We are a consumer brand that sells radio-controlled toys through retail chains and online, and has them made under contract.
We want a toy quadcopter with guarded rotors, for ages 14 and up, large enough to stand out on the shelf and to forgive beginners.

1. Volume: 50,000 a year.
2. Size: 550 × 550 mm in plan, within 5 mm, as our listing will state. Height at most 100 mm, to suit the carton.
3. Mass: 345 g ready to fly, without camera.
4. Power: our stock 7.4 V, 1,000 mAh pack (34 × 66 × 15 mm, 50 g, two-pin T plug and balance plug). It must come out for charging. Average draw 45 W, flying time 0.13 h, without camera.
5. It must also fly with our 25 g camera, which hangs low at the front on two 1.7 mm screws 18 mm apart and has a three-pin plug.
6. Strength: standing on its feet, it takes 35 N pressed down on the middle of its top. Each rotor and its mounting take 2 N of lift.
7. Flown sideways into a wall, no rotor may touch the wall, and the craft should not mark paint.
8. Use is indoors and outdoors in dry weather. The pilot must see the craft from every side at dusk and tell front from rear by day.
9. It must work with our 2.4 GHz transmitter at 50 m outdoors.
10. An owner changes a propeller with a small screwdriver. Our repair desk must be able to change one motor or one arm.
11. Cost: 24 dollars ex works, with pack, without transmitter or camera.
12. The maker is a general toy factory with its own toolroom, plastics moulding, painting, printing and final assembly. Its regular suppliers cover die casting, bead foam, sheet metal, circuit boards, wire forming, turned and headed parts, extrusions, rubber, motors and packaging.

# The design

**What 550 mm and 45 W leave for the rotors**

The pack holds 7.4 Wh. If I use 80% of it, 5.9 Wh at 45 W lasts 0.13 h, so the power limit and the flying time are one requirement. The cheapest way to hover on little power is a large propeller turning slowly.

Four guard rings of 270 mm, side by side, fill 540 mm. Bumpers on the sides and front bring that to 550. A ring 22 mm wide leaves a bore of 226, and a propeller of 196 mm runs in it with about 10 mm to spare in plan. A 150 mm propeller would allow thicker rings, but hover power rises as the diameter falls: 196/150 is 1.3, so about 62 W and under 6 minutes. I keep 196.

I expect a mass near 414 g, for reasons that follow, so each rotor lifts 1.02 N. With a thrust coefficient of 0.1, 0.1 × 1.2 × n² × 0.196⁴ gives that at about 4,500 rpm. At 6,000 rpm the same sum gives 1.8 N, or 1.7 times the weight in all. I estimate 15 mN m a rotor in hover and 26 flat out.

A small brushed motor gives 2.7 mN m continuously, a fifth of what hover asks, so it can't drive this propeller directly. A brushless motor could, but needs a three-phase controller at every rotor. A brushed motor needs one transistor and a diode. The 24 dollar target decides for brushed motors and one spur stage of 9 and 63 teeth. Through 7:1 at 90%, 2.7 mN m becomes 17, so hover takes 88% of the rating, and about 95% at the front pair with the camera on. The supply voltage fits hover: 31,500 motor rpm at 1.25 mV s makes 4.1 V, and 2.2 A through 0.53 ohm takes 1.2 V. Flat out these rise to 5.5 and 1.9 V, all of the 7.4, so thrust with the pack's sag is to be measured.

The motor could sit below the gears. That stack is 12 mm of ground clearance, 27 of motor, 5 of gears, 26 of bearing tube, 4 of collar and 18 of hub: 92 mm. It fits the height limit, but puts the motors close to the ground and the propellers, with their guard, 15 mm higher than they need be. I stand the motor beside the rotor shaft, 14.4 mm inboard, shaft down. The hub then ends at 77 mm, and the dome over the electronics is the highest point at 88.

**A guard that is mostly air**

Hard hoops are the obvious guard. A PP hoop 1.5 mm thick and 41 high, enough to cover the blades, weighs π × 27 × 0.15 × 4.1 × 0.9 = 47 g, or 188 g for four, and it marks paint. Bead foam cushions the knock. The grade I can get moulded weighs 150 g/L, though, and solid rings alone would be 1.85 L, or 278 g. So I core the hull from below: 5 mm in the outer wall, which takes the knocks, 3.2 mm at top and bore, and 5 mm ribs behind the outer wall every 30 degrees. I estimate 128 g for that. The coring opens downward, so a plain two-part steam mould makes the hull in one piece.

The rings alone are too low. They are down to about 63.5 mm at the outer corners, and the blades climb to 76 near the hub, so a ceiling or shelf edge would reach them. A foam lip therefore stands on each ring, level at 78 mm and 3.2 mm thick at its top. At 3.6 mm thick and 11.5 high on average, the four take 4 × π × 23.4 × 0.36 × 1.15 × 0.15 = 18 g and bring the hull to 146.

**Carrying lift in and landings out**

Each rotor sits 195 mm from the centre, and its arm leaves the frame's clamp at 64. Over those 131 mm, a solid 5 mm ABS bar would bend 12 mm under 2 N. A pultruded carbon tube, 5 × 5 × 0.5, bends about half a millimetre at 100 GPa. It is bought cut and drilled, and the motor leads run inside it.

The 35 N on top is nine times the weight, and 8.75 N a foot. With the foot touching at its outer edge, 160 mm from the clamp, the tube sees 8.75 × 160 / 11.8 = 119 MPa, against 600 or more for pultruded carbon along its fibres. In harder landings the arms spring until skids under the battery tray, 11.5 mm up, reach the ground.

In the middle is an ABS frame. The arms lie in four forks joined by deep beams, and a clamp with four screws closes each fork. The board hangs under the frame and the tray under the board. The foam hull rests on the forks, and a PP dome screws down over its inner edge. The dome's bosses stand on towers of the frame, so a press on top goes mostly into the frame rather than through the foam.

At the outer end a nylon pod holds the motor and two 3 × 6 × 2.5 ball bearings, 23 mm apart. A nylon foot under it rings the gears, and a nylon cover closes the motor. All four corners use the same pod, foot and cover, so one mould each makes 200,000 a year. Only the propellers need two hands. They are PP, red at the front and black at the rear, which tells the pilot where the craft points, unless it flies at eye level, where the lips hide them. The large gear and the retaining collar are moulded acetal. The shaft is headed from steel wire.

**Leads and lights**

The board measures 56 × 50 mm and carries the receiver, gyro, controller, one switch per motor and a 20 A fuse. Flat out the craft draws about 15 A, and the pack gives 25. Each motor has its own plug beside the tray. The board limits every motor to 4.2 A, and a rotor blocked for 0.3 s stops all four. The aerial is a quarter-wave wire, 31 mm, standing up under the plastic dome. Thirty-two lamps on six adhesive strips run round the hull's lower edge. Their leads join in one plug, so the hull lifts off.

**Building and mending it**

Each corner is built on the bench: bearings and motor into the pod, shaft and gear from below, collar, foot. The cover is threaded on the arm, and the leads go through the arm from its root and are soldered to the motor. Then arm and cover are pushed home, and one screw locks cover, arm and pod. The board goes under the frame, then the four arms, the motor plugs and the tray. The hull is lowered over the frame, its light plug is joined, and dome, propellers and battery follow.

A propeller comes off with one screw, once that is turned to the gap in the ring's lip. For a motor, the desk takes off the propeller and the pod's screw, slides the cover back along the arm, unsolders two tags and pulls the motor up out of its cup. An arm needs its clamp's four screws and the pod's one, and its motor unsoldered.

**Check against the brief**

- Volume: not shown. On one 2,000 hour shift, 200,000 pods a year leave 36 s each, so cycle times are to be tested and cavities added if needed. Carbon tube and bearings need suppliers beyond the maker's regular ones.
- Plan: 550 mm over the side pads and 550 from front fins to rear rims, met if the foam's shrinkage holds within 5 mm, which is to be measured. Height: met, 88 mm of 100.
- Pack: met as drawn. The bay is 35.1 × 67.5 mm for 34 × 66, and a latch frees the pack to the rear for charging.
- Mass: missed. I estimate 414 g against 345, and the foam is the cause. At top, bore and lips it is already down to 3.2 mm, which is thin for beads to fill, so that moulding is to be tested too. The hull needs a lighter grade, from another moulder if need be: 146 × 79/150 is 77 g, so 79 g/L saves the 69 g. Such foam is softer and its beads are usually larger, so the outer wall's knocks and the filling of the thin walls are to be tested in it, and the craft weighed. The model that follows still has the foam of 150 g/L, and it can't be released until the lighter one is found and proved.
- 45 W and 0.13 h: missed with this foam. Four motors at 11.5 W and nearly 2 W for lights and board come to 48 W, on which 5.9 Wh lasts 0.12 h. At 345 g the motors would take 46 × (345/414)^1.5 = 35 W, so the lighter grade would bring the craft to 37 W and 0.16 h. To be tested.
- Camera: not shown, as 95% of the motors' rating rests on an estimated torque. That is to be measured; the lighter foam would make it about 81%. Flight lasts about 6.5 minutes, also to be tested. Bosses and socket are there.
- 35 N on top and 2 N a rotor: the tubes hold on paper, at 119 and 22 MPa against 600. Dome, frame, clamp screws, pods, feet and blades are to be tested.
- Walls: met, as the blade tips reach 236 mm from the middle and the rims 270. Against a ceiling or shelf edge the lips stand 2 mm above the blades; how far the foam gives there is to be tested. Fingers hooked over a lip, or laid in its gap, still reach the tips, some 14 mm inside it, so carton and manual must warn to keep hands off until the rotors stand still. Whether that is enough is to be asked of the buyer; if not, each ring needs a grille. Marks on paint: to be tested.
- Visibility: front and rear differ in colour, and lamps face all sides. Dusk brightness is to be tested. At eye level the lips hide the propellers, so by day the model that follows, with four black feet, misses this need there. The two front feet are to be moulded in red, from the same mould, as they hang clear below the hull; how well they show at a distance is to be tested.
- Radio at 50 m: to be tested, once the buyer names the transmitter's protocol.
- Repairs: met as drawn. A motor or an arm needs a soldering iron. The propeller's screw lies at 70 mm, lower than the lip, so each lip has a gap 16 mm wide at the outer corner. The ring under it is at about 63.5, so a small screwdriver with a handle up to 12 mm thick goes straight in.
- Cost: not costed, which must be done before release. Brushed motors, single-transistor switches and shared corner mouldings serve it.

Two more points stay open. The gears are open underneath, so long grass and grit can get in: each foot needs a floor under them, which isn't in the model yet. The nylon pod grows as it takes up damp, which widens the gear backlash from 0.07 mm to an estimated 0.15. Damp pods are to be run, and a plastic that takes up less water chosen if the gears slip or wear.

design.py (build123d, millimetres) builds the pieces and their assembly, and ends with product, the parts list, where each made piece names the folder of its shop programs. Its other words: bodies: what moves as one, the first standing still; joins: how the copies of a body hold; joints: a tree, each at 0 in the pose drawn; flexible: thin and springy; couples: gears, screws, belts and cables; cables: drawn only; order: each copy with the way it comes from, and how far; show: about six seconds of the product at work; yearly: how many are made in a year; spec: the ratings, loads, sizes and flows of such a product; drives: what moves each axis; tools: tool points with their payload; balances: it walks, flies, swims or balances. Part 1 of 2:

FILE: design.py
"""The red propellers are the front, toward -y."""

from math import asin, acos, cos, degrees, hypot, pi, radians, sin, sqrt, tan

from build123d import *


DRAFT = 0.6  # on moulded walls, bosses and bores
LEAD_IN = 0.3
ROOT_R = 0.4  # in the inside corners of mouldings
WALL = 1.2  # frame, clamps and tray

# Rotors: name, bearing of the arm, blade angle, sense seen from above (+1 anticlockwise), propeller
ROTOR_XY = 138
ROTOR_R = ROTOR_XY * sqrt(2)
ROTORS = [("front left", 315, 41, -1, "Red propeller CW"), ("front right", 225, 135, 1, "Red propeller CCW"),
          ("rear right", 135, 47, -1, "Black propeller CW"), ("rear left", 45, 147, 1, "Black propeller CCW")]

# Hull
RING_XY, RING_R, BORE_R, NOTCH_R = 135, 135, 113, 35
HULL_Z, HULL_TOP, HULL_DRAFT, RING_DRAFT = 37, 68, 2, 3
RING_TILT = 1.6  # each ring is deepest beside the dome
RING_FALL = [(135, 7.2), (195, 14)]  # radius, and how far the top has fallen from the bore's edge
LIP_TOP, LIP_ROOT_Z, LIP_XY, LIP_BORE_R, LIP_GAP = 78, 60, 135.6, 115.5, 16  # the level lip on each ring, higher than the blades; its gap lets a screwdriver in
LIP_R, SHOULDER_R, PAD_EDGE_R = 2.5, 3, 2
HULL_WALL, BUMPER_WALL, HULL_RIB = 3.2, 5, 5  # top and bore; the outer wall, which takes the knocks; the ribs behind it
HULL_RIBS, HULL_RIB_Z, WEB_RIB_AT = range(-45, 136, 30), 45, 135  # round each ring's free arc, and down to this height; across each web
NOTCH_HALF = degrees(asin(RING_XY / (RING_R + NOTCH_R)))
NOTCH_AT = RING_XY + (RING_R + NOTCH_R) * cos(radians(NOTCH_HALF))
FIN = [(35, -128), (47.5, -146), (-65, -141.5), (-47, -124)]  # about the front left ring's centre
FIN_H, FIN_TIP_R, FIN_EDGE_R, FIN_HOLLOW = 10.5, 2.5, 2, 2
PAD_R, PAD_INNER_R, PAD_TOP, PAD_EDGE_Z, PAD_ANGLE, PAD_SHINGLES, SHINGLE_STEP = 140, 117, 67.2, 65.2, 58, 6, 2.2
SADDLE_R, SADDLE_EDGE_Z, SADDLE_ANGLE, SADDLE_SHINGLES = 136, 65, 24, 2
LUG_L, LUG_Z, LUG_TOP, LUG_ROOT_R, LUG_EDGE_R = 30, 44, 63, 128, 3
SEAT_Z, SEAT_R, SPIGOT_R, SPIGOT_H = 67, 62, 61.2, 2.5  # under the dome
SEAT_SQUEEZE = 0.3  # the dome's screws draw its rim so far into the foam
WELL_R, POCKET_GAP, GROOVE = 55, 1, 4  # central opening, room round the frame, grooves for the light leads

# Rim lights: places along the rim, from the middle of a notch
LED_PITCH, LED_SIZE = 30.5, (5, 5, 1.6)
STRING_Z, STRING_W, STRING_T, STRING_TAIL, REBATE, CHANNEL = 38, 6, 0.4, 3.5, 0.45, 1
LINK_GROOVE = (2.2, 1.6)  # under each fin, for the leads to the corner's string: width, depth
NOTCH_LEDS = [(k + 0.5) * LED_PITCH for k in range(-3, 3)]  # at the front
CORNER_LEDS = [(k + 0.5) * LED_PITCH for k in range(6, 10)]  # between fin and side pad
SIDE_LEDS = [k * LED_PITCH for k in range(-2, 4)]
FRONT_NOTCH, LEFT_NOTCH, REAR_NOTCH, RIGHT_NOTCH = 270, 0, 90, 180
SIDE_COLOURS = "Violet Green Orange Pink Blue Green"
STRINGS = [("Front light string-1", FRONT_NOTCH, NOTCH_LEDS, "Pink Blue Violet Green Orange Pink"),
           ("Corner light string-1", FRONT_NOTCH, CORNER_LEDS, "Blue Violet Green Orange"),
           ("Corner light string-2", FRONT_NOTCH, [-s for s in CORNER_LEDS], "Pink Orange Green Blue"),
           ("Side light string-1", LEFT_NOTCH, SIDE_LEDS, SIDE_COLOURS), ("Side light string-2", RIGHT_NOTCH, [-s for s in SIDE_LEDS], SIDE_COLOURS),
           ("Rear light string-1", REAR_NOTCH, NOTCH_LEDS, SIDE_COLOURS)]

# Dome
DOME_R, DOME_TOP, DOME_WALL, DOME_RIM_WALL = 62.5, 88, 0.8, 1
DOME_PILOT_DEPTH, DOME_PATCH_D, DOME_PATCH_WALL = 9.5, 28, 1.3  # the skin thickens gently toward each boss
BEAD_Z, BEAD_TOP, BEAD_IN_R, CAP_R, CAP_Z = 69.5, 73, 59.3, 58.6, 74.3

# Screws for plastics: diameter, pilot, clearance, boss, depth
SCREW_D, PILOT, CLEAR, BOSS_D, PILOT_DEPTH = 2, 1.6, 2.2, 4.2, 6.5
SMALL_D, SMALL_PILOT, SMALL_CLEAR, SMALL_BOSS_D, SMALL_PILOT_DEPTH = 1.7, 1.35, 1.9, 3.6, 5.5

# Arms: pultruded carbon tube, 5 x 5 outside and 4 x 4 inside
ARM, ARM_WALL, ARM_CORNER_R, ARM_L, ARM_Z = 5, 0.5, 0.5, 125, 37
ARM_END, ARM_HOLE_AT, ARM_FIT = 28.2, 6, 0.05  # from the rotor shaft to the arm's end; lock hole from each end; play a side
ARM_PRESS, CRUSH_RIB = 0.05, 0.6  # a side, on the ribs in the pod's socket; width of such ribs
ARM_ROOT = ROTOR_R - ARM_END - ARM_L
ARM_LOW, ARM_HIGH = ARM_Z - ARM / 2, ARM_Z + ARM / 2

# Centre frame and arm clamps
FRAME_HALF, FRAME_NOSE, FRAME_TOP, PLATE_T = 43.5, 50, 51, 1.2
FRAME_Z = FRAME_TOP - PLATE_T
FORK_FROM, FORK_TO, FORK_ROOM, FORK_Z, CLAMP_GAP = 43, 64, 16, 35.6, 0.15
BEAM_AT, BEAM_HALF, BEAM_T, BEAM_Z, CHEEK_T, TIE_AT, FORK_FLOOR, CLAMP_FLOOR = 41.9, 37.2, 1.6, 37.1, 1.5, 54, 1.8, 2.4
CLAMP_ROWS, CLAMP_PITCH = (FORK_FROM + 2.5, FORK_TO - 2.5), 9.4
CLAMP_SCREWS = [(x, side * CLAMP_PITCH / 2) for x in CLAMP_ROWS for side in (-1, 1)]
FORK_POCKETS = [(FORK_FROM + WALL, TIE_AT - WALL / 2), (TIE_AT + WALL / 2, FORK_TO - WALL)]
CLAMP_Z, PEG, PEG_AT = ARM_LOW - CLAMP_FLOOR, (1.8, 0.9), ARM_ROOT + ARM_HOLE_AT
TOWER_GRID, TOWER_TOP, TOWER_D, TOWER_BORE = (68, 32), 72, 6.8, 4.8
WINDOW, SIDE_WINDOW, SIDE_WINDOW_AT = (40, 47), (13, 21), 30.5

# Flight board, its parts downward
BOARD, BOARD_T, BOARD_R, BOARD_GRID, BOARD_BACK_Z = (56, 50), 1, 3, (49, 43), 46.8
WASHER_D, WASHER_T, BOARD_BOSS_TOP = 5, 1, 54.4
VH = dict(ways=2, pitch=3.96, pin=1.14, hole=1.7, body=(7.86, 6.8, 3.2), offset=1.4, lock=(5.46, 1.7, 9.4), post=10.9, mated=16.5)  # JST VH
PH = dict(ways=2, pitch=2.0, pin=0.5, hole=0.75, body=(5.9, 4.5, 6), offset=0.55, mated=8)  # JST PH
PH3 = dict(PH, ways=3, body=(7.9, 4.5, 6))
MOTOR_SOCKETS = [(-24.2, -11, 90), (24.2, -11, -90), (24.2, 11, -90), (-24.2, 11, 90)]  # x, y, turn on the board, in the rotors' order
LIGHT_SOCKET, CAMERA_SOCKET = (-23.5, 0, -90), (23.5, 0, 90)
POWER_PADS, POWER_HOLE = [(4.2, 22), (-1, 22)], 1.5  # plus, minus
ANTENNA_AT, ANTENNA_L, ANTENNA_D, ANTENNA_HOLE = (0, -21), 31, 1.2, 0.8  # a quarter wave at 2.4 GHz

# Battery and tray: the bay takes packs up to 35 x 67.4 x 16.5, and two foam pads keep them on its floor
BATTERY, BATTERY_EDGE_R, BAY_PLAY, BAY_ROOM, BARB_GAP = (34, 66, 15), 2, 0.55, 1.3, 0.2  # play a side; room in front; behind
TRAY_Z, TRAY_TOP, TRAY_GRID, TRAY_EAR_D = 18, 34.5, (44, 58), 5.6
BAY_Z, BAY_FRONT, BAY_END = TRAY_Z + WALL, -BATTERY[1] / 2 - BAY_ROOM, BATTERY[1] / 2 + BARB_GAP
BAY_HALF, FLARE = BATTERY[0] / 2 + BAY_PLAY, (1.5, 3.5)  # the mouth widens so much a side, over that length
BATTERY_PAD, PAD_SQUEEZE, KEEPER = (14, 6, 4), 1, (15, 7)
KEEPER_Z = BAY_Z + BATTERY[2] + BATTERY_PAD[2] - PAD_SQUEEZE
KEEPERS = [(0, side * TRAY_GRID[1] / 2) for side in (-1, 1)]
TRAY_WINDOW, TRAY_WINDOW_PITCH, TRAY_WINDOW_Y = (12, 8.5), (16, 11), -22
TRAY_NOTCH, TRAY_NOTCH_Z = 46, 23  # in each side, to cool the pack and to push it out
SKID_Z, SKID_ARCH_Z = 11.5, 16  # the skids meet the ground before the arms or the frame are overloaded, and keep the floor off it
LATCH_W, LATCH_T, LATCH_ROOT, LATCH_TIP, LATCH_SLOT, LATCH_BAND, BARB = 13, 2.1, 0, 41, 1.5, 9, 3.5  # 4 N at the tip frees the pack
LATCH_Z, STOP_Y, STOP_T, STOP_Z = BAY_Z - LATCH_T, 30, 2.4, 13.2  # the tongue lands on a bar 0.5 past its release
CAMERA_BOSSES, CAMERA_Z, CAMERA_AT = [(side * 9, BAY_FRONT - 4.5) for side in (-1, 1)], 30, (0, -48, 22)  # the optional camera hangs ahead of the tray, above the skids

# Power plug and socket, each on its leads, in the open behind the tray
POWER_AT, POWER_BODY, POWER_NOSE, POWER_GRIP, POWER_PITCH, POWER_SLEEVE = (-30, 72, 26), (10, 6, 13), (7.6, 3.6, 7), 10, 4.4, (3, 5)
PACK_LEADS_X, BALANCE_AT, BALANCE_BODY, BALANCE_PITCH = -10, (12, 54, 29), (8.2, 7.5, 4.1), 2.5  # JST XH, 3 way

# Spur stage
MODULE, PINION_TEETH, GEAR_TEETH, SHIFT, PRESSURE_ANGLE = 0.4, 9, 63, 0.4, 20
BACKLASH = 0.07  # all off the wheel's teeth; it grows as the nylon pod takes up damp
CENTRES, RATIO = MODULE * (PINION_TEETH + GEAR_TEETH) / 2, GEAR_TEETH / PINION_TEETH
PINION_D, PINION_L, PINION_BORE, PINION_Z = 4.7, 4.2, 1.48, 24.8
GEAR_D = MODULE * (GEAR_TEETH + 2 - 2 * SHIFT)
GEAR_Z, GEAR_HUB_D, GEAR_HUB_H, GEAR_FACE, GEAR_FACE_AT, GEAR_WEB, GEAR_RIM_R = 24, 6, 4.6, 3, 1.4, 1.2, 10.7
GEAR_HOLES, GEAR_HOLE_D, GEAR_HOLE_R = 6, 5.2, 7

# Motor, 050 size, and bearings, MR63ZZ
MOTOR_D, MOTOR_FLATS, MOTOR_L, MOTOR_SHAFT = 15.5, 12, 26.9, 1.5
MOTOR_NOSE, MOTOR_TAIL, MOTOR_TAG = (6, 1.4), (4.5, 1.2), (-7.3, 4.6, 25.4)
BEARING_BORE, BEARING_D, BEARING_W, RACE_D, BEARING_PRESS, END_PLAY = 3, 6, 2.5, 4.2, 0.09, 0.3
BALL_D, BALL_TRACK_R = 0.8, 2.25

# Pod: origin on the floor under the rotor shaft, +x outward
DECK_Z, DECK_TOP, GUARD_R, GUARD_TIP_R, GUARD_WALL = 29.5, 31, 15.8, 6, 1.5
SPOKE_W, GUSSET_W, GUSSET_H = 1.8, 1.2, 2.8
TUBE_D, TUBE_TOP, TUBE_BORE, TUBE_RIB, TUBE_RIB_TOP = 8.7, 55, 5.1, 0.9, 52
CUP_WALL, CUP_TOP, CUP_LOW, CUP_STEP_X, CUP_PRESS = 1.15, 50, 43, -16, 0.15
CUP_RIB_AT, CUP_VENT, CUP_VENT_Z = 3.8, 5, 36  # ribs that grip the can's flats, and a cooling slot between them
SOCKET_MOUTH, SOCKET_WALL = 41.5, 1.15
POD_SCREW_X = -ARM_END - ARM_HOLE_AT
EARS, EAR_D, EAR_TOP, EAR_PILOT = [(-12.8, side * 12) for side in (-1, 1)], 5.4, 34.5, (3, 0.5)

# Motor cover: x, half width, bottom, top of each section
COVER_ROWS = [(-15, 8.3, 28.2, 61), (-23.6, 8.2, 28.3, 60.8), (-28.5, 8.1, 28.36, 45), (-36.5, 7.6, 28.46, 44.5), (-45, 4.4, 33, 41)]
COVER_ROOM = [(-14, 7.3, 29.2, 60), (-22.8, 7.2, 29.3, 59.8), (-27.7, 7.1, 29.36, 44), (-36.2, 6.6, 29.46, 43.5), (-44, 3.7, 33.6, 40.3)]
COVER_BEVEL, COVER_ROOM_BEVEL, COVER_FLOOR_X, COVER_RIB = 1.2, 0.6, -21.5, (-23.4, -18, 1)
COVER_SCREW_Z, BELL_GAP = 28.42, 0.25
COVER_WINDOW = (-19.5, 50.5, 57.5)  # in each cheek, over the motor's brushes: x of its end, bottom, top
LOUVRES, LOUVRE, LOUVRE_PITCH, LOUVRE_Z = 3, (2.2, 9.5), 4, 52  # they let the rotor's wash in behind the motor

# Foot
BAND_Z, EAR_FLOOR_Z, EAR_BORE = 24, 27.6, 3.6
STRUT_X, STRUT_W, STRUT_RAKE, OUTER_STRUT_W, STRUT_BLEND, HEEL_R = 0, 4.5, 14, 5.2, 2.5, 4
SOLE_X, SOLE_R, SOLE_WALL, SOLE_H, SOLE_LEG = 13, 15.4, 1.7, 3.5, 2

# Rotor shaft and collar
SHAFT_D, SHAFT_TOP, SHAFT_HEAD, KNURL_D, KNURL_L = 2.98, 74, (5, 1), 3.1, 4.5
CROSS_Z, CROSS_D, CROSS_L, CROSS_HEAD_D, CROSS_SEAT = 70, 1.6, 6, 3.5, 3
FLAT_Z, FLAT_AT, FLAT_PLAY = 66.5, 1.2, 0.05  # the flat lines the hub's hole up with the shaft's
COLLAR_D, COLLAR_NOSE, COLLAR_PRESS = 6.5, 0.5, 0.09

# Propeller: radius, leading edge, trailing edge, height of the leading edge, blade angle, camber, thickness
HUB_Z, HUB_TOP, HUB_D, HUB_BORE, HUB_RIB, BLADE_EDGE = 59, 77, 7.5, 3, 0.5, 0.8
BLADE = [(0, 3, -3, 74.8, 0, 0, 3), (5, 4.2, -5.5, 75.4, 12, 0.2, 2.4), (10, 5.5, -9, 75.8, 21, 0.4, 2), (18, 6.5, -17.5, 75.8, 23, 0.7, 1.7),
         (55, 6.3, -12.5, 74.2, 17.5, 0.5, 1.3), (96, 5.5, -6, 71.8, 9.5, 0.2, 1), (98, 4, -4.5, 71.4, 9.5, 0.2, 0.9)]

# Leads: diameter
MOTOR_WIRE, LIGHT_WIRE, POWER_WIRE, BALANCE_WIRE = 1.4, 0.8, 2.2, 1
LIGHT_PITCH, LIGHT_BEND_AT = 0.9, 96  # side by side in a groove; where they leave a web

BASE = (Align.CENTER, Align.CENTER, Align.MIN)


def lean(height, angle=DRAFT):
    """How far a wall at that angle leans over that height."""
    return abs(height) * tan(radians(angle))


def polar(r, angle, centre=(0, 0)):
    return centre[0] + r * cos(radians(angle)), centre[1] + r * sin(radians(angle))


def corners(grid):
    return [(sx * grid[0] / 2, sy * grid[1] / 2) for sx in (-1, 1) for sy in (-1, 1)]


def post(d, z0, z1, draft=DRAFT):
    """A boss or a cored hole, d across at z0, that narrows toward z1."""
    plane = Plane((0, 0, z0), z_dir=(0, 0, z1 - z0))
    if not draft:
        return Solid.make_cylinder(d / 2, abs(z1 - z0), plane)
    return Solid.make_cone(d / 2, d / 2 - lean(z1 - z0, draft), abs(z1 - z0), plane)


def mouth(d, z, way):
    """The lead-in of a bore of diameter d that runs from z up (1) or down (-1)."""
    return post(d + 2 * LEAD_IN, z, z + way * 2 * LEAD_IN, 45)


def block(x0, x1, y0, y1, z0, z1, draft=DRAFT):
    """A rib or a pocket of those sizes at z0, that narrows toward z1."""
    plane = Plane(((x0 + x1) / 2, (y0 + y1) / 2, z0), x_dir=(1, 0, 0), z_dir=(0, 0, z1 - z0))
    face, way = Face.make_rect(abs(x1 - x0), abs(y1 - y0), plane), Vector(0, 0, z1 - z0)
    return Solid.extrude_taper(face, way, draft) if draft else Solid.extrude(face, way)


def rooted(feature, z):
    """A boss or rib that stands on a wall at that height, with a round all about its root."""
    box = feature.bounding_box()
    wall = block(box.min.X - 1, box.max.X + 1, box.min.Y - 1, box.max.Y + 1, z, z + (1 if box.center().Z < z else -1), 0)
    with BuildPart() as root:
        add([wall, feature])
        fillet([e for e in root.edges().filter_by_position(Axis.Z, z - 0.01, z + 0.01) if e.distance_to(feature) < 0.01], ROOT_R)
        add(wall, mode=Mode.SUBTRACT)
    return root.part


def outline_plane(z):
    return Plane.XY.offset(z)


def rim_point(s, out=0):
    """The place s along the hull's rim from the middle of the +x notch, so far outside it, and the way that the rim faces there."""
    side, notch = 1 if s >= 0 else -1, NOTCH_R * radians(NOTCH_HALF)
    if abs(s) <= notch:
        facing = -degrees(abs(s) / NOTCH_R)
        x, y = polar(out - NOTCH_R, facing, (NOTCH_AT, 0))
    else:
        facing = degrees((abs(s) - notch) / RING_R) - NOTCH_HALF
        x, y = polar(RING_R + out, facing, (RING_XY, RING_XY))
    return (x, side * y), side * facing


def rim_band(places, tail, inner, outer, z):
    """A band along the rim, so far past the first and the last of those places."""
    notch, start, end = NOTCH_R * radians(NOTCH_HALF), min(places) - tail, max(places) + tail
    breaks = [start, *(s for s in (-notch, notch) if start < s < end), end]
    with BuildSketch(outline_plane(z)) as band:
        with BuildLine():
            for a, b in zip(breaks, breaks[1:]):
                for out in (inner, outer):
                    ThreePointArc(*[rim_point(s, out)[0] for s in (a, (a + b) / 2, b)])
            for s in (start, end):
                Line(rim_point(s, inner)[0], rim_point(s, outer)[0])
        make_face()
    return band.sketch


def tilted(shape, side):
    """A shape drawn about a ring's centre, put on the left front (-1) or left rear (1) ring, and tipped outward with it."""
    return Location((RING_XY, side * RING_XY)) * shape.rotate(Axis((0, 0, HULL_Z), (-side, 1, 0)), RING_TILT)


def ring_crown(wall=0):
    """All that lies outside a ring's bore and under its top, which falls away from the lip; with wall, so far inside those faces."""
    low, far, top = HULL_Z - 8, RING_FALL[-1][0], HULL_TOP - 1.1 * wall
    lip = (BORE_R + wall + lean(HULL_TOP - HULL_Z - 5, RING_DRAFT), top - 0.4 * wall)
    with BuildPart() as crown:
        with BuildSketch(Plane((0, 0, 0), x_dir=(-1, -1, 0), z_dir=(-1, 1, 0))) as section:
            with BuildLine():
                fall = ThreePointArc(lip, *[(r, top - drop) for r, drop in RING_FALL])
                Polyline(fall @ 1, (far, low), (lip[0] - lean(lip[1] - low, RING_DRAFT), low), lip)
            make_face()
            fillet(section.vertices().sort_by(Axis.Y)[-1], LIP_R)
        revolve(axis=Axis.Z)
    return crown.part


def hull_plan(wall=0):
    """The four rings' outline, with a notch between each two, raised with its draft."""
    with BuildPart() as plan:
        with BuildSketch(outline_plane(HULL_Z)):
            with BuildLine():
                for turn in range(0, 360, 90):
                    CenterArc(polar(RING_XY * sqrt(2), turn + 45), RING_R - wall, turn - NOTCH_HALF, 90 + 2 * NOTCH_HALF)
                    CenterArc(polar(NOTCH_AT, turn), NOTCH_R + wall, turn + 180 - NOTCH_HALF, 2 * NOTCH_HALF)
            make_face()
        extrude(amount=HULL_TOP - HULL_Z + 6, taper=HULL_DRAFT)
    return plan.part


def ring_lip():
    """The level wall on top of the left rear ring, rooted in its crown, with a gap at the outer corner."""
    with BuildPart() as lip:
        add(post(2 * (LIP_BORE_R + HULL_WALL + lean(LIP_TOP - LIP_ROOT_Z, HULL_DRAFT)), LIP_ROOT_Z, LIP_TOP, HULL_DRAFT))
        add(post(2 * LIP_BORE_R, LIP_TOP, LIP_ROOT_Z, HULL_DRAFT), mode=Mode.SUBTRACT)
        add(Rot(0, 0, 45) * block(LIP_BORE_R - 5, LIP_BORE_R + 10, -LIP_GAP / 2, LIP_GAP / 2, LIP_TOP, LIP_ROOT_Z, HULL_DRAFT), mode=Mode.SUBTRACT)
    return Location((LIP_XY, LIP_XY)) * lip.part


def hull_quarter():
    """One ring, with its share of the webs."""
    with BuildPart() as quarter:
        add(hull_plan())
        add(block(0, 300, 0, 300, 0, 100, 0), mode=Mode.INTERSECT)
        add(tilted(ring_crown(), 1), mode=Mode.INTERSECT)
        curved = lambda e: e.geom_type != GeomType.LINE and min((e @ 0.5).X, (e @ 0.5).Y) > 1
        outside = lambda e: hypot((m := e @ 0.5).X - RING_XY, m.Y - RING_XY) > RING_R - 2 and max(m.X, m.Y) > RING_XY
        fillet([e for e in quarter.edges() if curved(e) and outside(e) and (e @ 0.5).Z > HULL_Z + 0.1], SHOULDER_R)
        add(ring_lip())
    return quarter.part


def hull_room(share=1):
    """The room under the rings and webs, within that share of their walls; it widens under the side pads."""
    with BuildPart() as crown:
        add(tilted(ring_crown(share * HULL_WALL), 1))
        add(block(0, 300, 0, 300, 0, 100, 0), mode=Mode.INTERSECT)
        mirror(about=Plane.XZ)
    with BuildPart() as room:
        add(hull_plan(share * BUMPER_WALL))
        with BuildSketch(outline_plane(HULL_Z)):
            with BuildLine():
                half = PAD_ANGLE / 2 - 1.5 - 2 * share
                arc = CenterArc((RING_XY, -RING_XY), PAD_R - share * BUMPER_WALL, -half, 2 * half)
                Polyline(arc @ 0, (RING_XY, -RING_XY), arc @ 1)
            make_face()
        extrude(amount=HULL_TOP - HULL_Z, taper=HULL_DRAFT)
        add(crown.part, mode=Mode.INTERSECT)
        mirror(about=Plane.YZ)
    return room.part


def hull_pad(outer_r, edge_z, angle, shingles, side):
    """A row of shingles over the outside of a ring; each falls toward the rear."""
    low, fall = HULL_Z - 8, (PAD_TOP - edge_z) / (outer_r - PAD_INNER_R)
    with BuildPart() as row:
        with BuildSketch(Plane.XZ) as section:
            Polygon((PAD_INNER_R + 4, low), (outer_r + lean(HULL_Z - low, RING_DRAFT), low), (outer_r - lean(edge_z - HULL_Z, RING_DRAFT), edge_z), (PAD_INNER_R, PAD_TOP), align=None)
            fillet(section.vertices().group_by(Axis.Y)[1], PAD_EDGE_R)
        revolve(axis=Axis.Z)
        with BuildSketch(outline_plane(low)):
            Polygon((-4, 0), polar(2 * outer_r, -angle / 2), polar(2 * outer_r, angle / 2), align=None)
        extrude(amount=HULL_TOP - low + 2, taper=RING_DRAFT, mode=Mode.INTERSECT)
        for k in range(shingles):
            front, rear = (k / shingles - 0.5) * angle, ((k + 1) / shingles - 0.5) * angle
            faces = []
            for r in (PAD_INNER_R - 3, outer_r + 3):
                z = PAD_TOP - fall * (r - PAD_INNER_R)
                faces.append(Face(Wire.make_polygon([(*polar(r, front), z + 0.3), (*polar(r, rear), z - SHINGLE_STEP), (*polar(r, rear + 0.4), z + 4)])))
            loft(faces, ruled=True, mode=Mode.SUBTRACT)
    with BuildPart() as pad:
        add(tilted(row.part, side))
        split(bisect_by=outline_plane(HULL_Z))
    return pad.part


def rim_groove(places, tail, depth, top):
    """A drafted cut along the rim's lower edge, so deep into the wall and up to that height."""
    with BuildPart() as groove:
        loft([rim_band(places, tail - lean(z - HULL_Z), lean(z - HULL_Z) - depth, CHANNEL - REBATE - lean(z - HULL_Z), z) for z in (HULL_Z, top)], ruled=True)
    return groove.part


def hull_hollows():
    """All that is sunk into the hull's underside: the forks' pockets, the ways for arms and leads, the rebates for the light strings."""
    hollows, half = [], FORK_ROOM / 2
    for _, bearing, *_ in ROTORS:
        hollows += [Rot(0, 0, bearing) * block(FORK_FROM, FORK_TO + POCKET_GAP, -half, half, HULL_Z, FRAME_TOP, HULL_DRAFT),
                    Rot(0, 0, bearing) * block(FORK_TO, ROTOR_R - BORE_R, -ARM / 2 - 0.2, ARM / 2 + 0.2, HULL_Z, ARM_HIGH, HULL_DRAFT)]
    hollows += [Rot(0, 0, turn) * block(LIGHT_BEND_AT, NOTCH_AT - NOTCH_R + 1, -GROOVE / 2, GROOVE / 2, HULL_Z, HULL_Z + GROOVE, HULL_DRAFT) for turn in range(0, 360, 90)]
    hollows += [Rot(0, 0, turn) * rim_groove(places, STRING_TAIL + 0.5, REBATE, STRING_Z + STRING_W + 0.3) for _, turn, places, _ in STRINGS]
    hollows += [Rot(0, 0, FRONT_NOTCH) * rim_groove([side * NOTCH_LEDS[-1], side * CORNER_LEDS[0]], 1, LINK_GROOVE[0], HULL_Z + LINK_GROOVE[1]) for side in (-1, 1)]
    return hollows


def make_hull():
    with BuildPart() as hull:
        add(hull_quarter())
        mirror(about=Plane.XZ)
        add(hull_pad(PAD_R, PAD_EDGE_Z, PAD_ANGLE, PAD_SHINGLES, -1))
        add(hull_pad(SADDLE_R, SADDLE_EDGE_Z, SADDLE_ANGLE, SADDLE_SHINGLES, 1))
        with BuildPart(mode=Mode.PRIVATE) as lug:
            add(block(LUG_ROOT_R, PAD_R, -LUG_L / 2, LUG_L / 2, LUG_Z, LUG_TOP, HULL_DRAFT))
            fillet(lug.edges().filter_by(lambda e: (e @ 0.5).Z > LUG_Z + 1), LUG_EDGE_R)
            with BuildSketch(Plane.YZ.offset(LUG_ROOT_R)):
                with GridLocations(LUG_L / 3, 0, 2, 1):
                    Polygon((-3, LUG_TOP), (0, LUG_TOP - SHINGLE_STEP), (0.5, LUG_TOP), align=None)
            extrude(amount=PAD_R - LUG_ROOT_R, mode=Mode.SUBTRACT)
        with Locations((RING_XY, RING_XY)):
            add(lug.part)
        with BuildPart(mode=Mode.PRIVATE) as fin:
            with BuildSketch(outline_plane(HULL_Z)) as plan:
                with BuildLine():
                    Polyline(FIN[1], FIN[0], FIN[3], FIN[2])
                    SagittaArc(FIN[2], FIN[1], FIN_HOLLOW)
                make_face()
                fillet(plan.vertices().sort_by(Axis.Y)[:2], FIN_TIP_R)
            extrude(amount=FIN_H, dir=(0, 0, 1), taper=HULL_DRAFT)
            fillet(fin.edges().group_by(Axis.Z)[-1], FIN_EDGE_R)
        with Locations((RING_XY, -RING_XY)):
            add(fin.part)
        mirror(about=Plane.YZ)
        with BuildPart(mode=Mode.PRIVATE) as room:
            add(hull_room())
            rib = HULL_RIB / 2 + lean(HULL_TOP - HULL_Z)
            for turn in range(0, 360, 90):
                with Locations(Rot(0, 0, turn)):
                    add(block(WEB_RIB_AT - rib, WEB_RIB_AT + rib, -RING_R / 4, RING_R / 4, HULL_TOP, HULL_Z - 1), mode=Mode.SUBTRACT)
                with Locations(*[Rot(0, 0, turn) * Location((RING_XY, RING_XY, 0), (0, 0, angle)) for angle in HULL_RIBS]):
                    add(block(BORE_R, PAD_R, -rib, rib, HULL_TOP, HULL_RIB_Z), mode=Mode.SUBTRACT)
                # A rib over each arm ties its ring to the dome's seat; the light leads pass under it
                with Locations(Rot(0, 0, turn + 45)):
                    add(block(SEAT_R - 2, RING_XY * sqrt(2) - BORE_R, -rib, rib, HULL_TOP + 2, HULL_Z + GROOVE + 0.5), mode=Mode.SUBTRACT)
            add(post(2 * SEAT_R, HULL_TOP, FRAME_TOP, HULL_DRAFT), mode=Mode.SUBTRACT)
        add(room.part, mode=Mode.SUBTRACT)
        # The dome's seat and spigot, and the shelf that lies on the frame's forks
        add(post(2 * (SEAT_R + 0.6), FRAME_TOP, SEAT_Z + SEAT_SQUEEZE, HULL_DRAFT))
        add(post(2 * SPIGOT_R, SEAT_Z, SEAT_Z + SPIGOT_H, 5))
        add(post(2 * (SPIGOT_R - HULL_WALL), SEAT_Z + SPIGOT_H, FRAME_TOP + HULL_RIB, HULL_DRAFT), mode=Mode.SUBTRACT)
        add(post(2 * WELL_R, SEAT_Z, HULL_Z, HULL_DRAFT), mode=Mode.SUBTRACT)
        for hollow in hull_hollows():
            add(hollow, mode=Mode.SUBTRACT)
    return hull.part


def dome_body(wall=0):
    """All that lies inside the dome's skin, so far under it; the rim is thicker."""
    cap_r, cap_z, top, rim = CAP_R - 0.7 * wall, CAP_Z - 0.8 * wall, DOME_TOP - wall, wall * DOME_RIM_WALL / DOME_WALL
    skirt = (DOME_R - rim - lean(BEAD_Z - SEAT_Z, 2), BEAD_Z)
    bead = (BEAD_IN_R - 0.7 * wall, BEAD_TOP - 0.9 * wall)
    with BuildPart() as body:
        with BuildSketch(Plane.XZ):
            with BuildLine():
                wall_line = Polyline((0, top), (0, SEAT_Z), (DOME_R - rim, SEAT_Z), skirt)
                TangentArc(skirt, bead, tangent=wall_line % 1)
                Line(bead, (cap_r, cap_z))
                TangentArc((0, top), (cap_r, cap_z), tangent=(1, 0))
            make_face()
        revolve(axis=Axis.Z)
    return body.part


def make_dome():
    with BuildPart() as bosses:
        with Locations(*corners(TOWER_GRID)):
            add(post(BOSS_D + 0.2, DOME_TOP, TOWER_TOP))
        add(dome_body(DOME_WALL / 2), mode=Mode.INTERSECT)
    with BuildPart() as patches:
        rise = DOME_TOP - CAP_Z
        radius = (CAP_R ** 2 + rise ** 2) / (2 * rise)
        for x, y in corners(TOWER_GRID):
            normal = Vector(x, y, sqrt(radius ** 2 - x * x - y * y)) / radius
            with BuildSketch(Plane(Vector(0, 0, DOME_TOP - radius) + normal * (radius - DOME_PATCH_WALL), z_dir=normal)):
                Circle(DOME_PATCH_D / 2)
            extrude(amount=DOME_PATCH_WALL)
        add(dome_body(DOME_WALL / 2), mode=Mode.INTERSECT)
    with BuildPart() as dome:
        add(dome_body())
        add(dome_body(DOME_WALL), mode=Mode.SUBTRACT)
        add(patches.part)
        add(bosses.part)
        fillet(dome.edges(Select.NEW), ROOT_R)
        with Locations(*corners(TOWER_GRID)):
            add(post(PILOT + 0.05, TOWER_TOP, TOWER_TOP + DOME_PILOT_DEPTH), mode=Mode.SUBTRACT)
    return dome.part


def screw_rows(width, z):
    """The outline of the bosses at each end of a fork or a clamp."""
    with BuildSketch(outline_plane(z)) as rows:
        with Locations(*[(x, 0) for x in CLAMP_ROWS]):
            SlotCenterToCenter(CLAMP_PITCH, width, rotation=90)
    return rows.sketch


def arm_fork():
    """The frame's seat for one arm, along +x: two cheeks, a full-length saddle and two rows of screw bosses."""
    half = ARM / 2 + ARM_FIT
    with BuildPart() as fork:
        add(block(FORK_FROM, FORK_TO, -half - CHEEK_T, half + CHEEK_T, FRAME_Z, FORK_Z))
        extrude(screw_rows(SMALL_BOSS_D + 0.2, FRAME_Z), amount=FORK_Z - FRAME_Z, taper=DRAFT)
        with BuildSketch(Plane.YZ.offset(FORK_FROM - 1)):
            Polygon((half + LEAD_IN, FORK_Z), (half, FORK_Z + LEAD_IN), (half, ARM_HIGH), (-half, ARM_HIGH), (-half, FORK_Z + LEAD_IN), (-half - LEAD_IN, FORK_Z), align=None)
        extrude(amount=FORK_TO - FORK_FROM + 2, mode=Mode.SUBTRACT)
    return fork.part


def frame_pockets(more=0):
    """What is cored from above, so much larger: the forks, down to their saddles, and the two keepers."""
    half, x, y = ARM / 2 + more, KEEPER[0] / 2 - CHEEK_T + more, KEEPER[1] / 2 - CHEEK_T + more
    return [*(arm * block(start - more, end + more, -half, half, FRAME_TOP, ARM_HIGH + FORK_FLOOR - more) for arm in ARMS for start, end in FORK_POCKETS),
            *(Location(at) * block(-x, x, -y, y, FRAME_TOP, KEEPER_Z + PLATE_T - more) for at in KEEPERS)]


def make_centre_frame():
    with BuildPart() as frame:
        with BuildSketch(outline_plane(FRAME_Z)):
            Rectangle(2 * FRAME_HALF, 2 * FRAME_HALF)
            Polygon((-3, -FRAME_NOSE), (3, -FRAME_NOSE), (7, -FRAME_HALF), (-7, -FRAME_HALF), align=None)  # marks the front, and takes the gate
            with PolarLocations((FORK_FROM + FORK_TO) / 2, len(ROTORS), 45):
                RectangleRounded(FORK_TO - FORK_FROM + 0.6, FORK_ROOM - 2 * POCKET_GAP, 2)
            RectangleRounded(*WINDOW, 4, mode=Mode.SUBTRACT)
            with GridLocations(2 * SIDE_WINDOW_AT, 0, 2, 1):
                RectangleRounded(*SIDE_WINDOW, 3, mode=Mode.SUBTRACT)
        extrude(amount=PLATE_T)
        # Four beams from fork to fork take the arms' moments
        with PolarLocations(0, len(ROTORS)):
            add(rooted(block(BEAM_AT - BEAM_T / 2, BEAM_AT + BEAM_T / 2, -BEAM_HALF, BEAM_HALF, FRAME_Z, BEAM_Z), FRAME_Z))
        with Locations(*ARMS):
            add(arm_fork())
            with Locations(*CLAMP_SCREWS):
                add(post(SMALL_PILOT + 0.04, FORK_Z, FORK_Z + SMALL_PILOT_DEPTH), mode=Mode.SUBTRACT)
                add(post(SMALL_D, FRAME_TOP, FORK_Z + SMALL_PILOT_DEPTH + WALL), mode=Mode.SUBTRACT)
        # Towers for the dome's screws
        with Locations(*corners(TOWER_GRID)):
            add(rooted(post(TOWER_D, FRAME_TOP, TOWER_TOP), FRAME_TOP))
            add(post(TOWER_BORE, FRAME_Z, TOWER_TOP - WALL), mode=Mode.SUBTRACT)
            add(post(CLEAR, TOWER_TOP - WALL, TOWER_TOP, 0), mode=Mode.SUBTRACT)
        # Bosses for the board
        with Locations(*corners(BOARD_GRID)):
            add(rooted(post(BOSS_D + 0.4, FRAME_Z, BOARD_BACK_Z + WASHER_T), FRAME_Z))
            add(rooted(post(BOSS_D, FRAME_TOP, BOARD_BOSS_TOP), FRAME_TOP))
            add(post(PILOT + 0.04, BOARD_BACK_Z + WASHER_T, BOARD_BOSS_TOP), mode=Mode.SUBTRACT)
        # Posts for the tray, each with a fin that stands on the tray's wall and takes its skid's load past the battery
        for x, y in corners(TRAY_GRID):
            add(rooted(block(x, BAY_HALF * x / abs(x), y - 0.75, y + 0.75, FRAME_Z, TRAY_TOP), FRAME_Z))
            with Locations((x, y)):
                add(rooted(post(BOSS_D + 0.2, FRAME_Z, TRAY_TOP), FRAME_Z))
                add(post(PILOT + 0.04, TRAY_TOP, TRAY_TOP + PILOT_DEPTH), mode=Mode.SUBTRACT)
                add(post(SCREW_D, FRAME_TOP, TRAY_TOP + PILOT_DEPTH + WALL), mode=Mode.SUBTRACT)
        # Keepers, which carry the battery's pads
        with BuildPart(mode=Mode.PRIVATE) as keeper:
            with BuildSketch(outline_plane(FRAME_Z)):
                RectangleRounded(*KEEPER, PLATE_T)
            extrude(amount=KEEPER_Z - FRAME_Z, taper=DRAFT)
        with Locations(*KEEPERS):
            add(rooted(keeper.part, FRAME_Z))
        add(frame_pockets(), mode=Mode.SUBTRACT)
    return frame.part


def make_arm_clamp():
    """Four screws draw it on the arm across a narrow gap, which closes before they can overbend its floor."""
    half, top = ARM / 2 + ARM_FIT, FORK_Z - CLAMP_GAP
    with BuildPart() as clamp:
        add(block(FORK_FROM, FORK_TO, -half - WALL - 0.1, half + WALL + 0.1, CLAMP_Z, top))
        extrude(screw_rows(SMALL_BOSS_D + 0.4, CLAMP_Z), amount=top - CLAMP_Z, taper=DRAFT)
        with Locations(*CLAMP_SCREWS):
            add(post(SMALL_CLEAR + 0.08, top, CLAMP_Z), mode=Mode.SUBTRACT)
        with BuildSketch(Plane.YZ.offset(FORK_FROM - 1)) as channel:
            Polygon((half + LEAD_IN, top), (-half - LEAD_IN, top), (-half, top - LEAD_IN), (-half, ARM_LOW), (half, ARM_LOW), (half, top - LEAD_IN), align=None)
            fillet(channel.vertices().group_by(Axis.Y)[0], ROOT_R)
        extrude(amount=FORK_TO - FORK_FROM + 2, mode=Mode.SUBTRACT)
        # A peg stands in the arm's lock hole
        with Locations((PEG_AT, 0)):
            add(post(PEG[0], ARM_LOW, ARM_LOW + PEG[1], 10))
    return clamp.part


def tray_body(wall, z0, z1, past=0):
    """The bay with its flared mouth, so much larger all round and so much longer, from z0 to z1."""
    half, front = BAY_HALF + lean(TRAY_TOP - BAY_Z) + wall, BAY_FRONT - lean(TRAY_TOP - BAY_Z) - wall
    side = [(half, front), (half, BAY_END), (half + FLARE[0] * (1 + past / FLARE[1]), BAY_END + FLARE[1] + past)]
    with BuildPart() as body:
        with BuildSketch(outline_plane(z0)):
            Polygon(*side, *[(-x, y) for x, y in side[::-1]], align=None)
        extrude(amount=z1 - z0, taper=DRAFT)
    return body.part


def tray_notch(z0, z1, length=TRAY_NOTCH, across=2 * FRAME_HALF):
    with BuildPart() as notch:
        add(block(-across / 2, across / 2, -length / 2, length / 2, z0, z1, 10))
        fillet(notch.edges().filter_by(Axis.X).filter_by_position(Axis.Z, z1 - 0.1, z1 + 0.1), 3)
    return notch.part


def latch_way():
    """The room that the latch's tongue bends into."""
    return block(-LATCH_W / 2 - LATCH_SLOT, LATCH_W / 2 + LATCH_SLOT, STOP_Y - 1, LATCH_TIP + FRAME_HALF, STOP_Z, LATCH_Z, 0)


def make_battery_tray():
    inside = BAY_HALF + lean(TRAY_TOP - BAY_Z) - lean(TRAY_TOP - SKID_Z)
    with BuildPart() as tray:
        add(tray_body(WALL, TRAY_TOP, SKID_Z))
        # Ears for the frame's posts, and a shelf with two bosses for the camera's screws
        with BuildSketch(outline_plane(TRAY_TOP - WALL)):
            with GridLocations(0, TRAY_GRID[1], 1, 2):
                SlotCenterToCenter(TRAY_GRID[0], TRAY_EAR_D)
            with Locations((0, BAY_FRONT)):
                RectangleRounded(2 * CAMERA_BOSSES[1][0] + TRAY_EAR_D, 2 * (BAY_FRONT - CAMERA_BOSSES[1][1]) + TRAY_EAR_D, TRAY_EAR_D / 2)
            with GridLocations(*TRAY_GRID, 2, 2):
                Circle(CLEAR / 2, mode=Mode.SUBTRACT)
        extrude(amount=WALL)
        with Locations(*CAMERA_BOSSES):
            add(post(SMALL_BOSS_D, TRAY_TOP - WALL, CAMERA_Z))
            add(block(-WALL / 2, WALL / 2, 0, BAY_FRONT - CAMERA_BOSSES[1][1] - WALL / 2, TRAY_TOP - WALL, CAMERA_Z + 0.3))
            add(post(SMALL_PILOT + 0.05, CAMERA_Z, TRAY_TOP), mode=Mode.SUBTRACT)
        with BuildPart(mode=Mode.SUBTRACT) as bay:
            add(tray_body(0, TRAY_TOP, BAY_Z, 2))
            fillet(bay.edges().group_by(Axis.Z)[0], ROOT_R)
        add(tray_notch(TRAY_TOP, TRAY_NOTCH_Z), mode=Mode.SUBTRACT)
        # Under the floor the walls go on as four skids, with a cross wall at the rear
        add(block(-inside, inside, BAY_FRONT, STOP_Y, SKID_Z, TRAY_Z), mode=Mode.SUBTRACT)
        add(block(-FRAME_HALF, FRAME_HALF, STOP_Y + STOP_T, LATCH_TIP, SKID_Z, TRAY_Z), mode=Mode.SUBTRACT)
        add(tray_notch(SKID_Z, SKID_ARCH_Z), mode=Mode.SUBTRACT)
        with Locations(Location((0, BAY_FRONT, 0), (0, 0, 90))):
            add(tray_notch(SKID_Z, SKID_ARCH_Z, BATTERY[0] - 6, 6), mode=Mode.SUBTRACT)
        add(latch_way(), mode=Mode.SUBTRACT)
        # The latch: a thick tongue of the floor on a thick band from wall to wall
        with BuildSketch(outline_plane(LATCH_Z)):
            with Locations((0, LATCH_ROOT)):
                Rectangle(2 * BAY_HALF + WALL, LATCH_BAND, align=(Align.CENTER, Align.MAX))
            with Locations((0, (LATCH_ROOT - LATCH_BAND + LATCH_TIP) / 2)):
                RectangleRounded(LATCH_W, LATCH_TIP - LATCH_ROOT + LATCH_BAND, 1)
        extrude(amount=LATCH_T)
        with BuildSketch(outline_plane(LATCH_Z)):
            with Locations((0, TRAY_WINDOW_Y)):
                with GridLocations(*TRAY_WINDOW_PITCH, 2, 2):
                    RectangleRounded(*TRAY_WINDOW, 2)
            with Locations((0, (LATCH_ROOT + LATCH_TIP) / 2)):
                with GridLocations(LATCH_W + LATCH_SLOT, 0, 2, 1):
                    SlotOverall(LATCH_TIP - LATCH_ROOT, LATCH_SLOT, rotation=90)
        extrude(amount=LATCH_T, mode=Mode.SUBTRACT)
        # Its barb stands behind the battery, higher than the pack's rounded edge; three ribs lead the pack over it
        with BuildPart() as barb:
            add(block(0.5 - LATCH_W / 2, LATCH_W / 2 - 0.5, BAY_END, BAY_END + WALL + 0.3, BAY_Z, BAY_Z + BARB))
            with GridLocations(LATCH_W / 3, 0, 3, 1):
                add(block(-0.8, 0.8, BAY_END + 0.5, LATCH_TIP - 0.3, BAY_Z, BAY_Z + BARB))
            with BuildSketch(Plane.YZ):
                Polygon((BAY_END + 0.8, BAY_Z + BARB), (LATCH_TIP, BAY_Z), (LATCH_TIP, BAY_Z + BARB), align=None)
            extrude(amount=LATCH_W, both=True, mode=Mode.SUBTRACT)
    return tray.part


def teardrop(inset, z):
    """The outline round gear and pinion."""
    big, small = GUARD_R - inset, GUARD_TIP_R - inset
    angle = 90 + degrees(asin((big - small) / CENTRES))
    with BuildSketch(outline_plane(z)) as drop:
        with BuildLine():
            CenterArc((0, 0), big, -angle, 2 * angle)
            CenterArc((-CENTRES, 0), small, angle, 360 - 2 * angle)
            for a in (angle, -angle):
                Line(polar(big, a), polar(small, a, (-CENTRES, 0)))
        make_face()
    return drop.sketch


def can_outline(more, plane):
    """The section of the motor's flat-sided can, so much larger all round."""
    with BuildSketch(plane) as can:
        Circle(MOTOR_D / 2 + more)
        Rectangle(2 * MOTOR_D, MOTOR_FLATS + 2 * more, mode=Mode.INTERSECT)
    return can.sketch


def make_pod():
    half, seat = ARM / 2 + ARM_FIT, BEARING_D - BEARING_PRESS
    outer, socket_low, socket_top = half + SOCKET_WALL, ARM_LOW - ARM_FIT - SOCKET_WALL, ARM_HIGH + ARM_FIT + SOCKET_WALL
    cup_x = -CENTRES - MOTOR_D / 2
    with BuildPart() as pod:
        # Deck with guard ring, spokes and ears
        extrude(teardrop(0, DECK_Z), amount=DECK_TOP - DECK_Z)
        with BuildSketch(outline_plane(DECK_Z)):
            Circle(GUARD_R - GUARD_WALL)
            with Locations((-CENTRES + MOTOR_D / 2 + CUP_WALL + 0.3, 0)):
                Rectangle(2 * GUARD_R, 2 * GUARD_R, align=(Align.MAX, Align.CENTER), mode=Mode.SUBTRACT)
            with PolarLocations(GUARD_R / 2, 4):
                Rectangle(GUARD_R, SPOKE_W, mode=Mode.SUBTRACT)
            with Locations((-TUBE_D / 2, 0)):
                Rectangle(TUBE_D, TUBE_D - 2, mode=Mode.SUBTRACT)
        extrude(amount=DECK_TOP - DECK_Z, mode=Mode.SUBTRACT)
        for turn in (-90, 0, 90):
            with BuildSketch(Plane.XZ.rotated((0, 0, turn))):
                Polygon((0, DECK_TOP), (GUARD_R - GUARD_WALL, DECK_TOP), (TUBE_D / 2, DECK_TOP + GUSSET_H), (0, DECK_TOP + GUSSET_H), align=None)
            extrude(amount=GUSSET_W / 2, both=True)
            with Locations(Rot(0, 0, turn)):
                add(block(TUBE_BORE / 2, TUBE_D / 2 + TUBE_RIB, 0.02 - GUSSET_W / 2, GUSSET_W / 2 - 0.02, DECK_TOP, TUBE_RIB_TOP))
        with Locations(*EARS):
            add(post(EAR_D, DECK_Z, DECK_TOP, 0))
            add(rooted(post(SMALL_BOSS_D, DECK_TOP, EAR_TOP), DECK_TOP))
            add(post(EAR_PILOT[0], DECK_Z, DECK_Z - EAR_PILOT[1], 0))
            add(post(SMALL_PILOT + 0.05, DECK_Z - EAR_PILOT[1], EAR_TOP), mode=Mode.SUBTRACT)
        # Bearing tube, and the motor's cup tied to it
        add(post(TUBE_D, DECK_Z, TUBE_TOP))
        add(block(-CENTRES, 0, -0.8, 0.8, DECK_TOP, CUP_TOP - 1))
        extrude(can_outline(CUP_WALL, Plane((-CENTRES, 0, DECK_Z))), amount=CUP_TOP - DECK_Z, taper=DRAFT)
        add(block(-2 * CENTRES, CUP_STEP_X, -MOTOR_D, MOTOR_D, CUP_TOP, CUP_LOW, 5), mode=Mode.SUBTRACT)
        # Socket for the arm, with a boss for its lock screw and a well for the leads
        add(block(-SOCKET_MOUTH, cup_x + 1, -outer - 0.1, outer + 0.1, DECK_Z, socket_top))
        add(block(-SOCKET_MOUTH - 1, POD_SCREW_X - SMALL_BOSS_D / 2, -2 * outer, 2 * outer, DECK_Z, socket_low), mode=Mode.SUBTRACT)
        add(block(POD_SCREW_X + SMALL_BOSS_D / 2, -ARM_END + 1, -half, half, DECK_Z, socket_low), mode=Mode.SUBTRACT)
        add(block(-ARM_END, cup_x - CUP_WALL - 0.1, -half - 0.1, half + 0.1, socket_top, ARM_LOW + ARM_WALL), mode=Mode.SUBTRACT)
        add(block(-ARM_END + 0.9, cup_x - CUP_WALL - 0.1, -half, half, DECK_Z, ARM_LOW + ARM_WALL), mode=Mode.SUBTRACT)
        add(arm_bore(), mode=Mode.SUBTRACT)
        with Locations((POD_SCREW_X, 0)):
            add(post(SMALL_PILOT + 0.05, DECK_Z, ARM_LOW), mode=Mode.SUBTRACT)
        # Seats for motor and bearings
        room = Plane((-CENTRES, 0, CUP_TOP), x_dir=(1, 0, 0), z_dir=(0, 0, -1))
        with BuildPart(mode=Mode.SUBTRACT):
            extrude(can_outline(lean(CUP_TOP - DECK_TOP), room), amount=CUP_TOP - DECK_TOP, taper=DRAFT)
            with Locations((-CENTRES, 0)):
                for across, places in ((MOTOR_FLATS, [(x, side) for x in (-CUP_RIB_AT, CUP_RIB_AT) for side in (90, 270)]), (MOTOR_D, [(0, 0), (0, 180)])):
                    with Locations(*[Location((x, 0, 0), (0, 0, turn)) for x, turn in places]):
                        add(block(across / 2 - CUP_PRESS, across / 2 + 1, -0.7 * CRUSH_RIB, 0.7 * CRUSH_RIB, DECK_TOP, CUP_TOP), mode=Mode.SUBTRACT)
        with Locations((-CENTRES, 0)):
            add(block(-CUP_VENT / 2 - 0.2, CUP_VENT / 2 + 0.2, -MOTOR_D, MOTOR_D, CUP_TOP, CUP_VENT_Z, 1), mode=Mode.SUBTRACT)
            add(post(MOTOR_NOSE[0] + 0.1, DECK_Z, DECK_TOP, 0), mode=Mode.SUBTRACT)
            add(mouth(MOTOR_NOSE[0] + 0.1, DECK_TOP, -1), mode=Mode.SUBTRACT)
        add(post(TUBE_BORE, TUBE_TOP - BEARING_W, DECK_Z), mode=Mode.SUBTRACT)
        for z, way in ((DECK_Z, 1), (TUBE_TOP, -1)):
            add(post(seat, z, z + way * BEARING_W, 0), mode=Mode.SUBTRACT)
            add(mouth(seat, z, way), mode=Mode.SUBTRACT)
    return pod.part


def arm_bore():
    """The drafted square bore of the pod's socket, with straight ribs that grip the arm, and its lead-in."""
    size, depth = ARM + 2 * ARM_FIT - 0.06, SOCKET_MOUTH - ARM_END
    with BuildPart() as bore:
        with BuildSketch(Plane.YZ.offset(-SOCKET_MOUTH)):
            with Locations((0, ARM_Z)):
                RectangleRounded(size + 2 * lean(depth), size + 2 * lean(depth), ARM_CORNER_R)
        extrude(amount=depth + 0.1, taper=DRAFT)
        with BuildSketch(Plane.YZ.offset(-SOCKET_MOUTH)):
            with Locations((0, ARM_Z)):
                with GridLocations(ARM / 2, ARM + 1 - 2 * ARM_PRESS, 2, 2):
                    Rectangle(CRUSH_RIB, 1)
                with GridLocations(ARM + 1 - 2 * ARM_PRESS, 0, 2, 1):
                    Rectangle(1, CRUSH_RIB)
        extrude(amount=depth + 0.1, mode=Mode.SUBTRACT)
        with BuildSketch(Plane.YZ.offset(-SOCKET_MOUTH)):
            with Locations((0, ARM_Z)):
                Rectangle(size + 2 * lean(depth) + 2 * LEAD_IN, size + 2 * lean(depth) + 2 * LEAD_IN)
        extrude(amount=1.2, taper=25)
    return bore.part


def cover_body(rows, bevel):
    with BuildPart() as body:
        for x, half, bottom, top in rows:
            with BuildSketch(Plane.YZ.offset(x)) as section:
                with Locations((0, (bottom + top) / 2)):
                    Rectangle(2 * half, top - bottom)
                chamfer(section.vertices(), bevel)
        loft(ruled=True)
    return body.part


def cover_window():
    end, bottom, top = COVER_WINDOW
    with BuildPart() as window:
        with BuildSketch(Plane.XZ) as side:
            Polygon((end, bottom), (0, bottom - lean(end, 3)), (0, top + lean(end, 3)), (end, top), align=None)
            fillet(side.vertices().group_by(Axis.X)[0], 1.5)
        extrude(amount=GUARD_R, both=True)
    return window.part

def make_motor_cover():
    with BuildPart() as cover:
        add(cover_body(COVER_ROWS, COVER_BEVEL))
        with BuildPart(mode=Mode.SUBTRACT) as room:
            add(cover_body(COVER_ROOM, COVER_ROOM_BEVEL))
            fillet(room.edges().group_by(Axis.X)[0], ROOT_R)
        with BuildSketch(Plane.XZ):
            Polygon((COVER_FLOOR_X, 0), (0, 0), (0, DECK_TOP + 0.5), (COVER_FLOOR_X, DECK_TOP + 0.1), align=None)
        extrude(amount=GUARD_R, both=True, mode=Mode.SUBTRACT)
        add(cover_window(), mode=Mode.SUBTRACT)
        with BuildSketch(Plane.YZ.offset(COVER_ROWS[2][0])):
            with Locations((0, LOUVRE_Z)):
                with GridLocations(LOUVRE_PITCH, 0, LOUVRES, 1):
                    SlotOverall(LOUVRE[1], LOUVRE[0], rotation=90)
        extrude(amount=COVER_ROOM[1][0] - COVER_ROWS[2][0], mode=Mode.SUBTRACT)
        # A rib over the motor's end bell keeps it in its cup
        with BuildSketch(Plane.XZ):
            bell = DECK_TOP + MOTOR_L + BELL_GAP
            Polygon((COVER_RIB[0] - 0.4, bell), (COVER_RIB[1] - 1, bell + 0.06), (COVER_RIB[1], bell + 1), (COVER_RIB[1], bell + 2.2), (COVER_RIB[0] + 0.3, bell + 2.2), align=None)
        extrude(amount=COVER_RIB[2] / 2, both=True)
        with BuildSketch(Plane.YZ.offset(COVER_ROWS[-1][0])):
            with Locations((0, ARM_Z)):
                Rectangle(ARM + 0.3, ARM + 0.3)
        extrude(amount=2, mode=Mode.SUBTRACT)
        with Locations((POD_SCREW_X, 0)):
            add(post(SMALL_CLEAR, BAND_Z, DECK_TOP, 0), mode=Mode.SUBTRACT)
    return cover.part


def foot_cone(share):
    """The raked cone from the band to the sole, that share of the way out through their walls."""
    with BuildPart() as cone:
        for x, z, r, wall in ((0, BAND_Z, GUARD_R, GUARD_WALL), (SOLE_X, SOLE_H, SOLE_R, SOLE_WALL)):
            with BuildSketch(Plane((x, 0, z), x_dir=(-1, 0, 0))):
                Circle(r - (1 - share) * wall)
        loft(ruled=True)
    return cone.part


def make_foot():
    band_h, inner = DECK_Z - BAND_Z, SOLE_R - SOLE_WALL
    with BuildPart() as foot:
        # Guard band round the gears, with two ears
        extrude(teardrop(-lean(band_h), BAND_Z), amount=band_h, taper=DRAFT)
        with Locations(*EARS):
            add(post(EAR_D + 2 * lean(band_h), BAND_Z, DECK_Z))
        extrude(teardrop(GUARD_WALL, BAND_Z), amount=band_h, taper=-DRAFT, mode=Mode.SUBTRACT)
        with Locations(*EARS):
            add(post(EAR_BORE, BAND_Z, EAR_FLOOR_Z), mode=Mode.SUBTRACT)
            add(post(SMALL_CLEAR, EAR_FLOOR_Z, DECK_Z, 0), mode=Mode.SUBTRACT)
            add(post(EAR_PILOT[0] + 0.1, DECK_Z, DECK_Z - EAR_PILOT[1] - 0.1, 0), mode=Mode.SUBTRACT)
        # Two side struts and an outer one, raked outward
        for side in (-1, 1):
            with BuildSketch(outline_plane(BAND_Z)) as top:
                points = [(STRUT_X, inner), (STRUT_X, SOLE_R), (STRUT_X - STRUT_W, SOLE_R - 0.1), (STRUT_X - STRUT_W, inner + 0.1)]
                Polygon(*[(x, side * y) for x, y in points[::side]], align=None)
            extrude(amount=hypot(STRUT_RAKE, BAND_Z), dir=(STRUT_RAKE, 0, -BAND_Z))
        fillet(foot.edges().group_by(Axis.Z)[0].group_by(Axis.X)[0], HEEL_R)
        with BuildPart() as strut:
            with BuildSketch(Plane.YZ.offset(SOLE_X)):
                with Locations((0, (BAND_Z + SOLE_H) / 2)):
                    Rectangle(OUTER_STRUT_W + 2 * STRUT_BLEND, BAND_Z - SOLE_H)
                    with GridLocations(OUTER_STRUT_W + 4 * STRUT_BLEND, 0, 2, 1):
                        RectangleRounded(4 * STRUT_BLEND, BAND_Z - SOLE_H - 0.6, STRUT_BLEND + 0.5, mode=Mode.SUBTRACT)
            extrude(amount=SOLE_R)
            add(foot_cone(0.98), mode=Mode.INTERSECT)
            add(foot_cone(0.02), mode=Mode.SUBTRACT)
        # U-shaped sole
        with BuildSketch(Plane((SOLE_X, 0, SOLE_H), x_dir=(1, 0, 0), z_dir=(0, 0, -1))):
            with Locations((-SOLE_R, 0)):
                SlotCenterToCenter(2 * SOLE_R, 2 * SOLE_R)
                SlotCenterToCenter(2 * SOLE_R, 2 * inner, mode=Mode.SUBTRACT)
            with Locations((-SOLE_LEG, 0)):
                Rectangle(4 * SOLE_R, 4 * SOLE_R, align=(Align.MAX, Align.CENTER), mode=Mode.SUBTRACT)
        extrude(amount=SOLE_H, taper=2)
    return foot.part


def toothed(teeth, shift, outside, backlash, phase, z):
    """The outline of an involute spur gear of that outside diameter, its teeth thinned by the backlash, with a tooth at that angle."""
    pitch_r, pressure = MODULE * teeth / 2, radians(PRESSURE_ANGLE)
    base, tip, root = pitch_r * cos(pressure), outside / 2, pitch_r - MODULE * (1.25 - shift)
    thick, start = MODULE * (pi / 2 + 2 * shift * tan(pressure)) - backlash, max(base, root)

    def half_angle(r):
        roll = acos(min(base / r, 1))
        return degrees(thick / (2 * pitch_r) + tan(pressure) - pressure - tan(roll) + roll)

    with BuildSketch(outline_plane(z)) as gear:
        with BuildLine():
            for k in range(teeth):
                at, step = phase + k * 360 / teeth, 360 / teeth
                for side in (-1, 1):
                    ThreePointArc(*[polar(r, at + side * half_angle(r)) for r in (start, (start + tip) / 2, tip)])
                    if root < start:
                        Line(polar(root, at + side * half_angle(start)), polar(start, at + side * half_angle(start)))
                CenterArc((0, 0), tip, at - half_angle(tip), 2 * half_angle(tip))
                CenterArc((0, 0), root, at + half_angle(start), step - 2 * half_angle(start))
        make_face()
    return gear.sketch
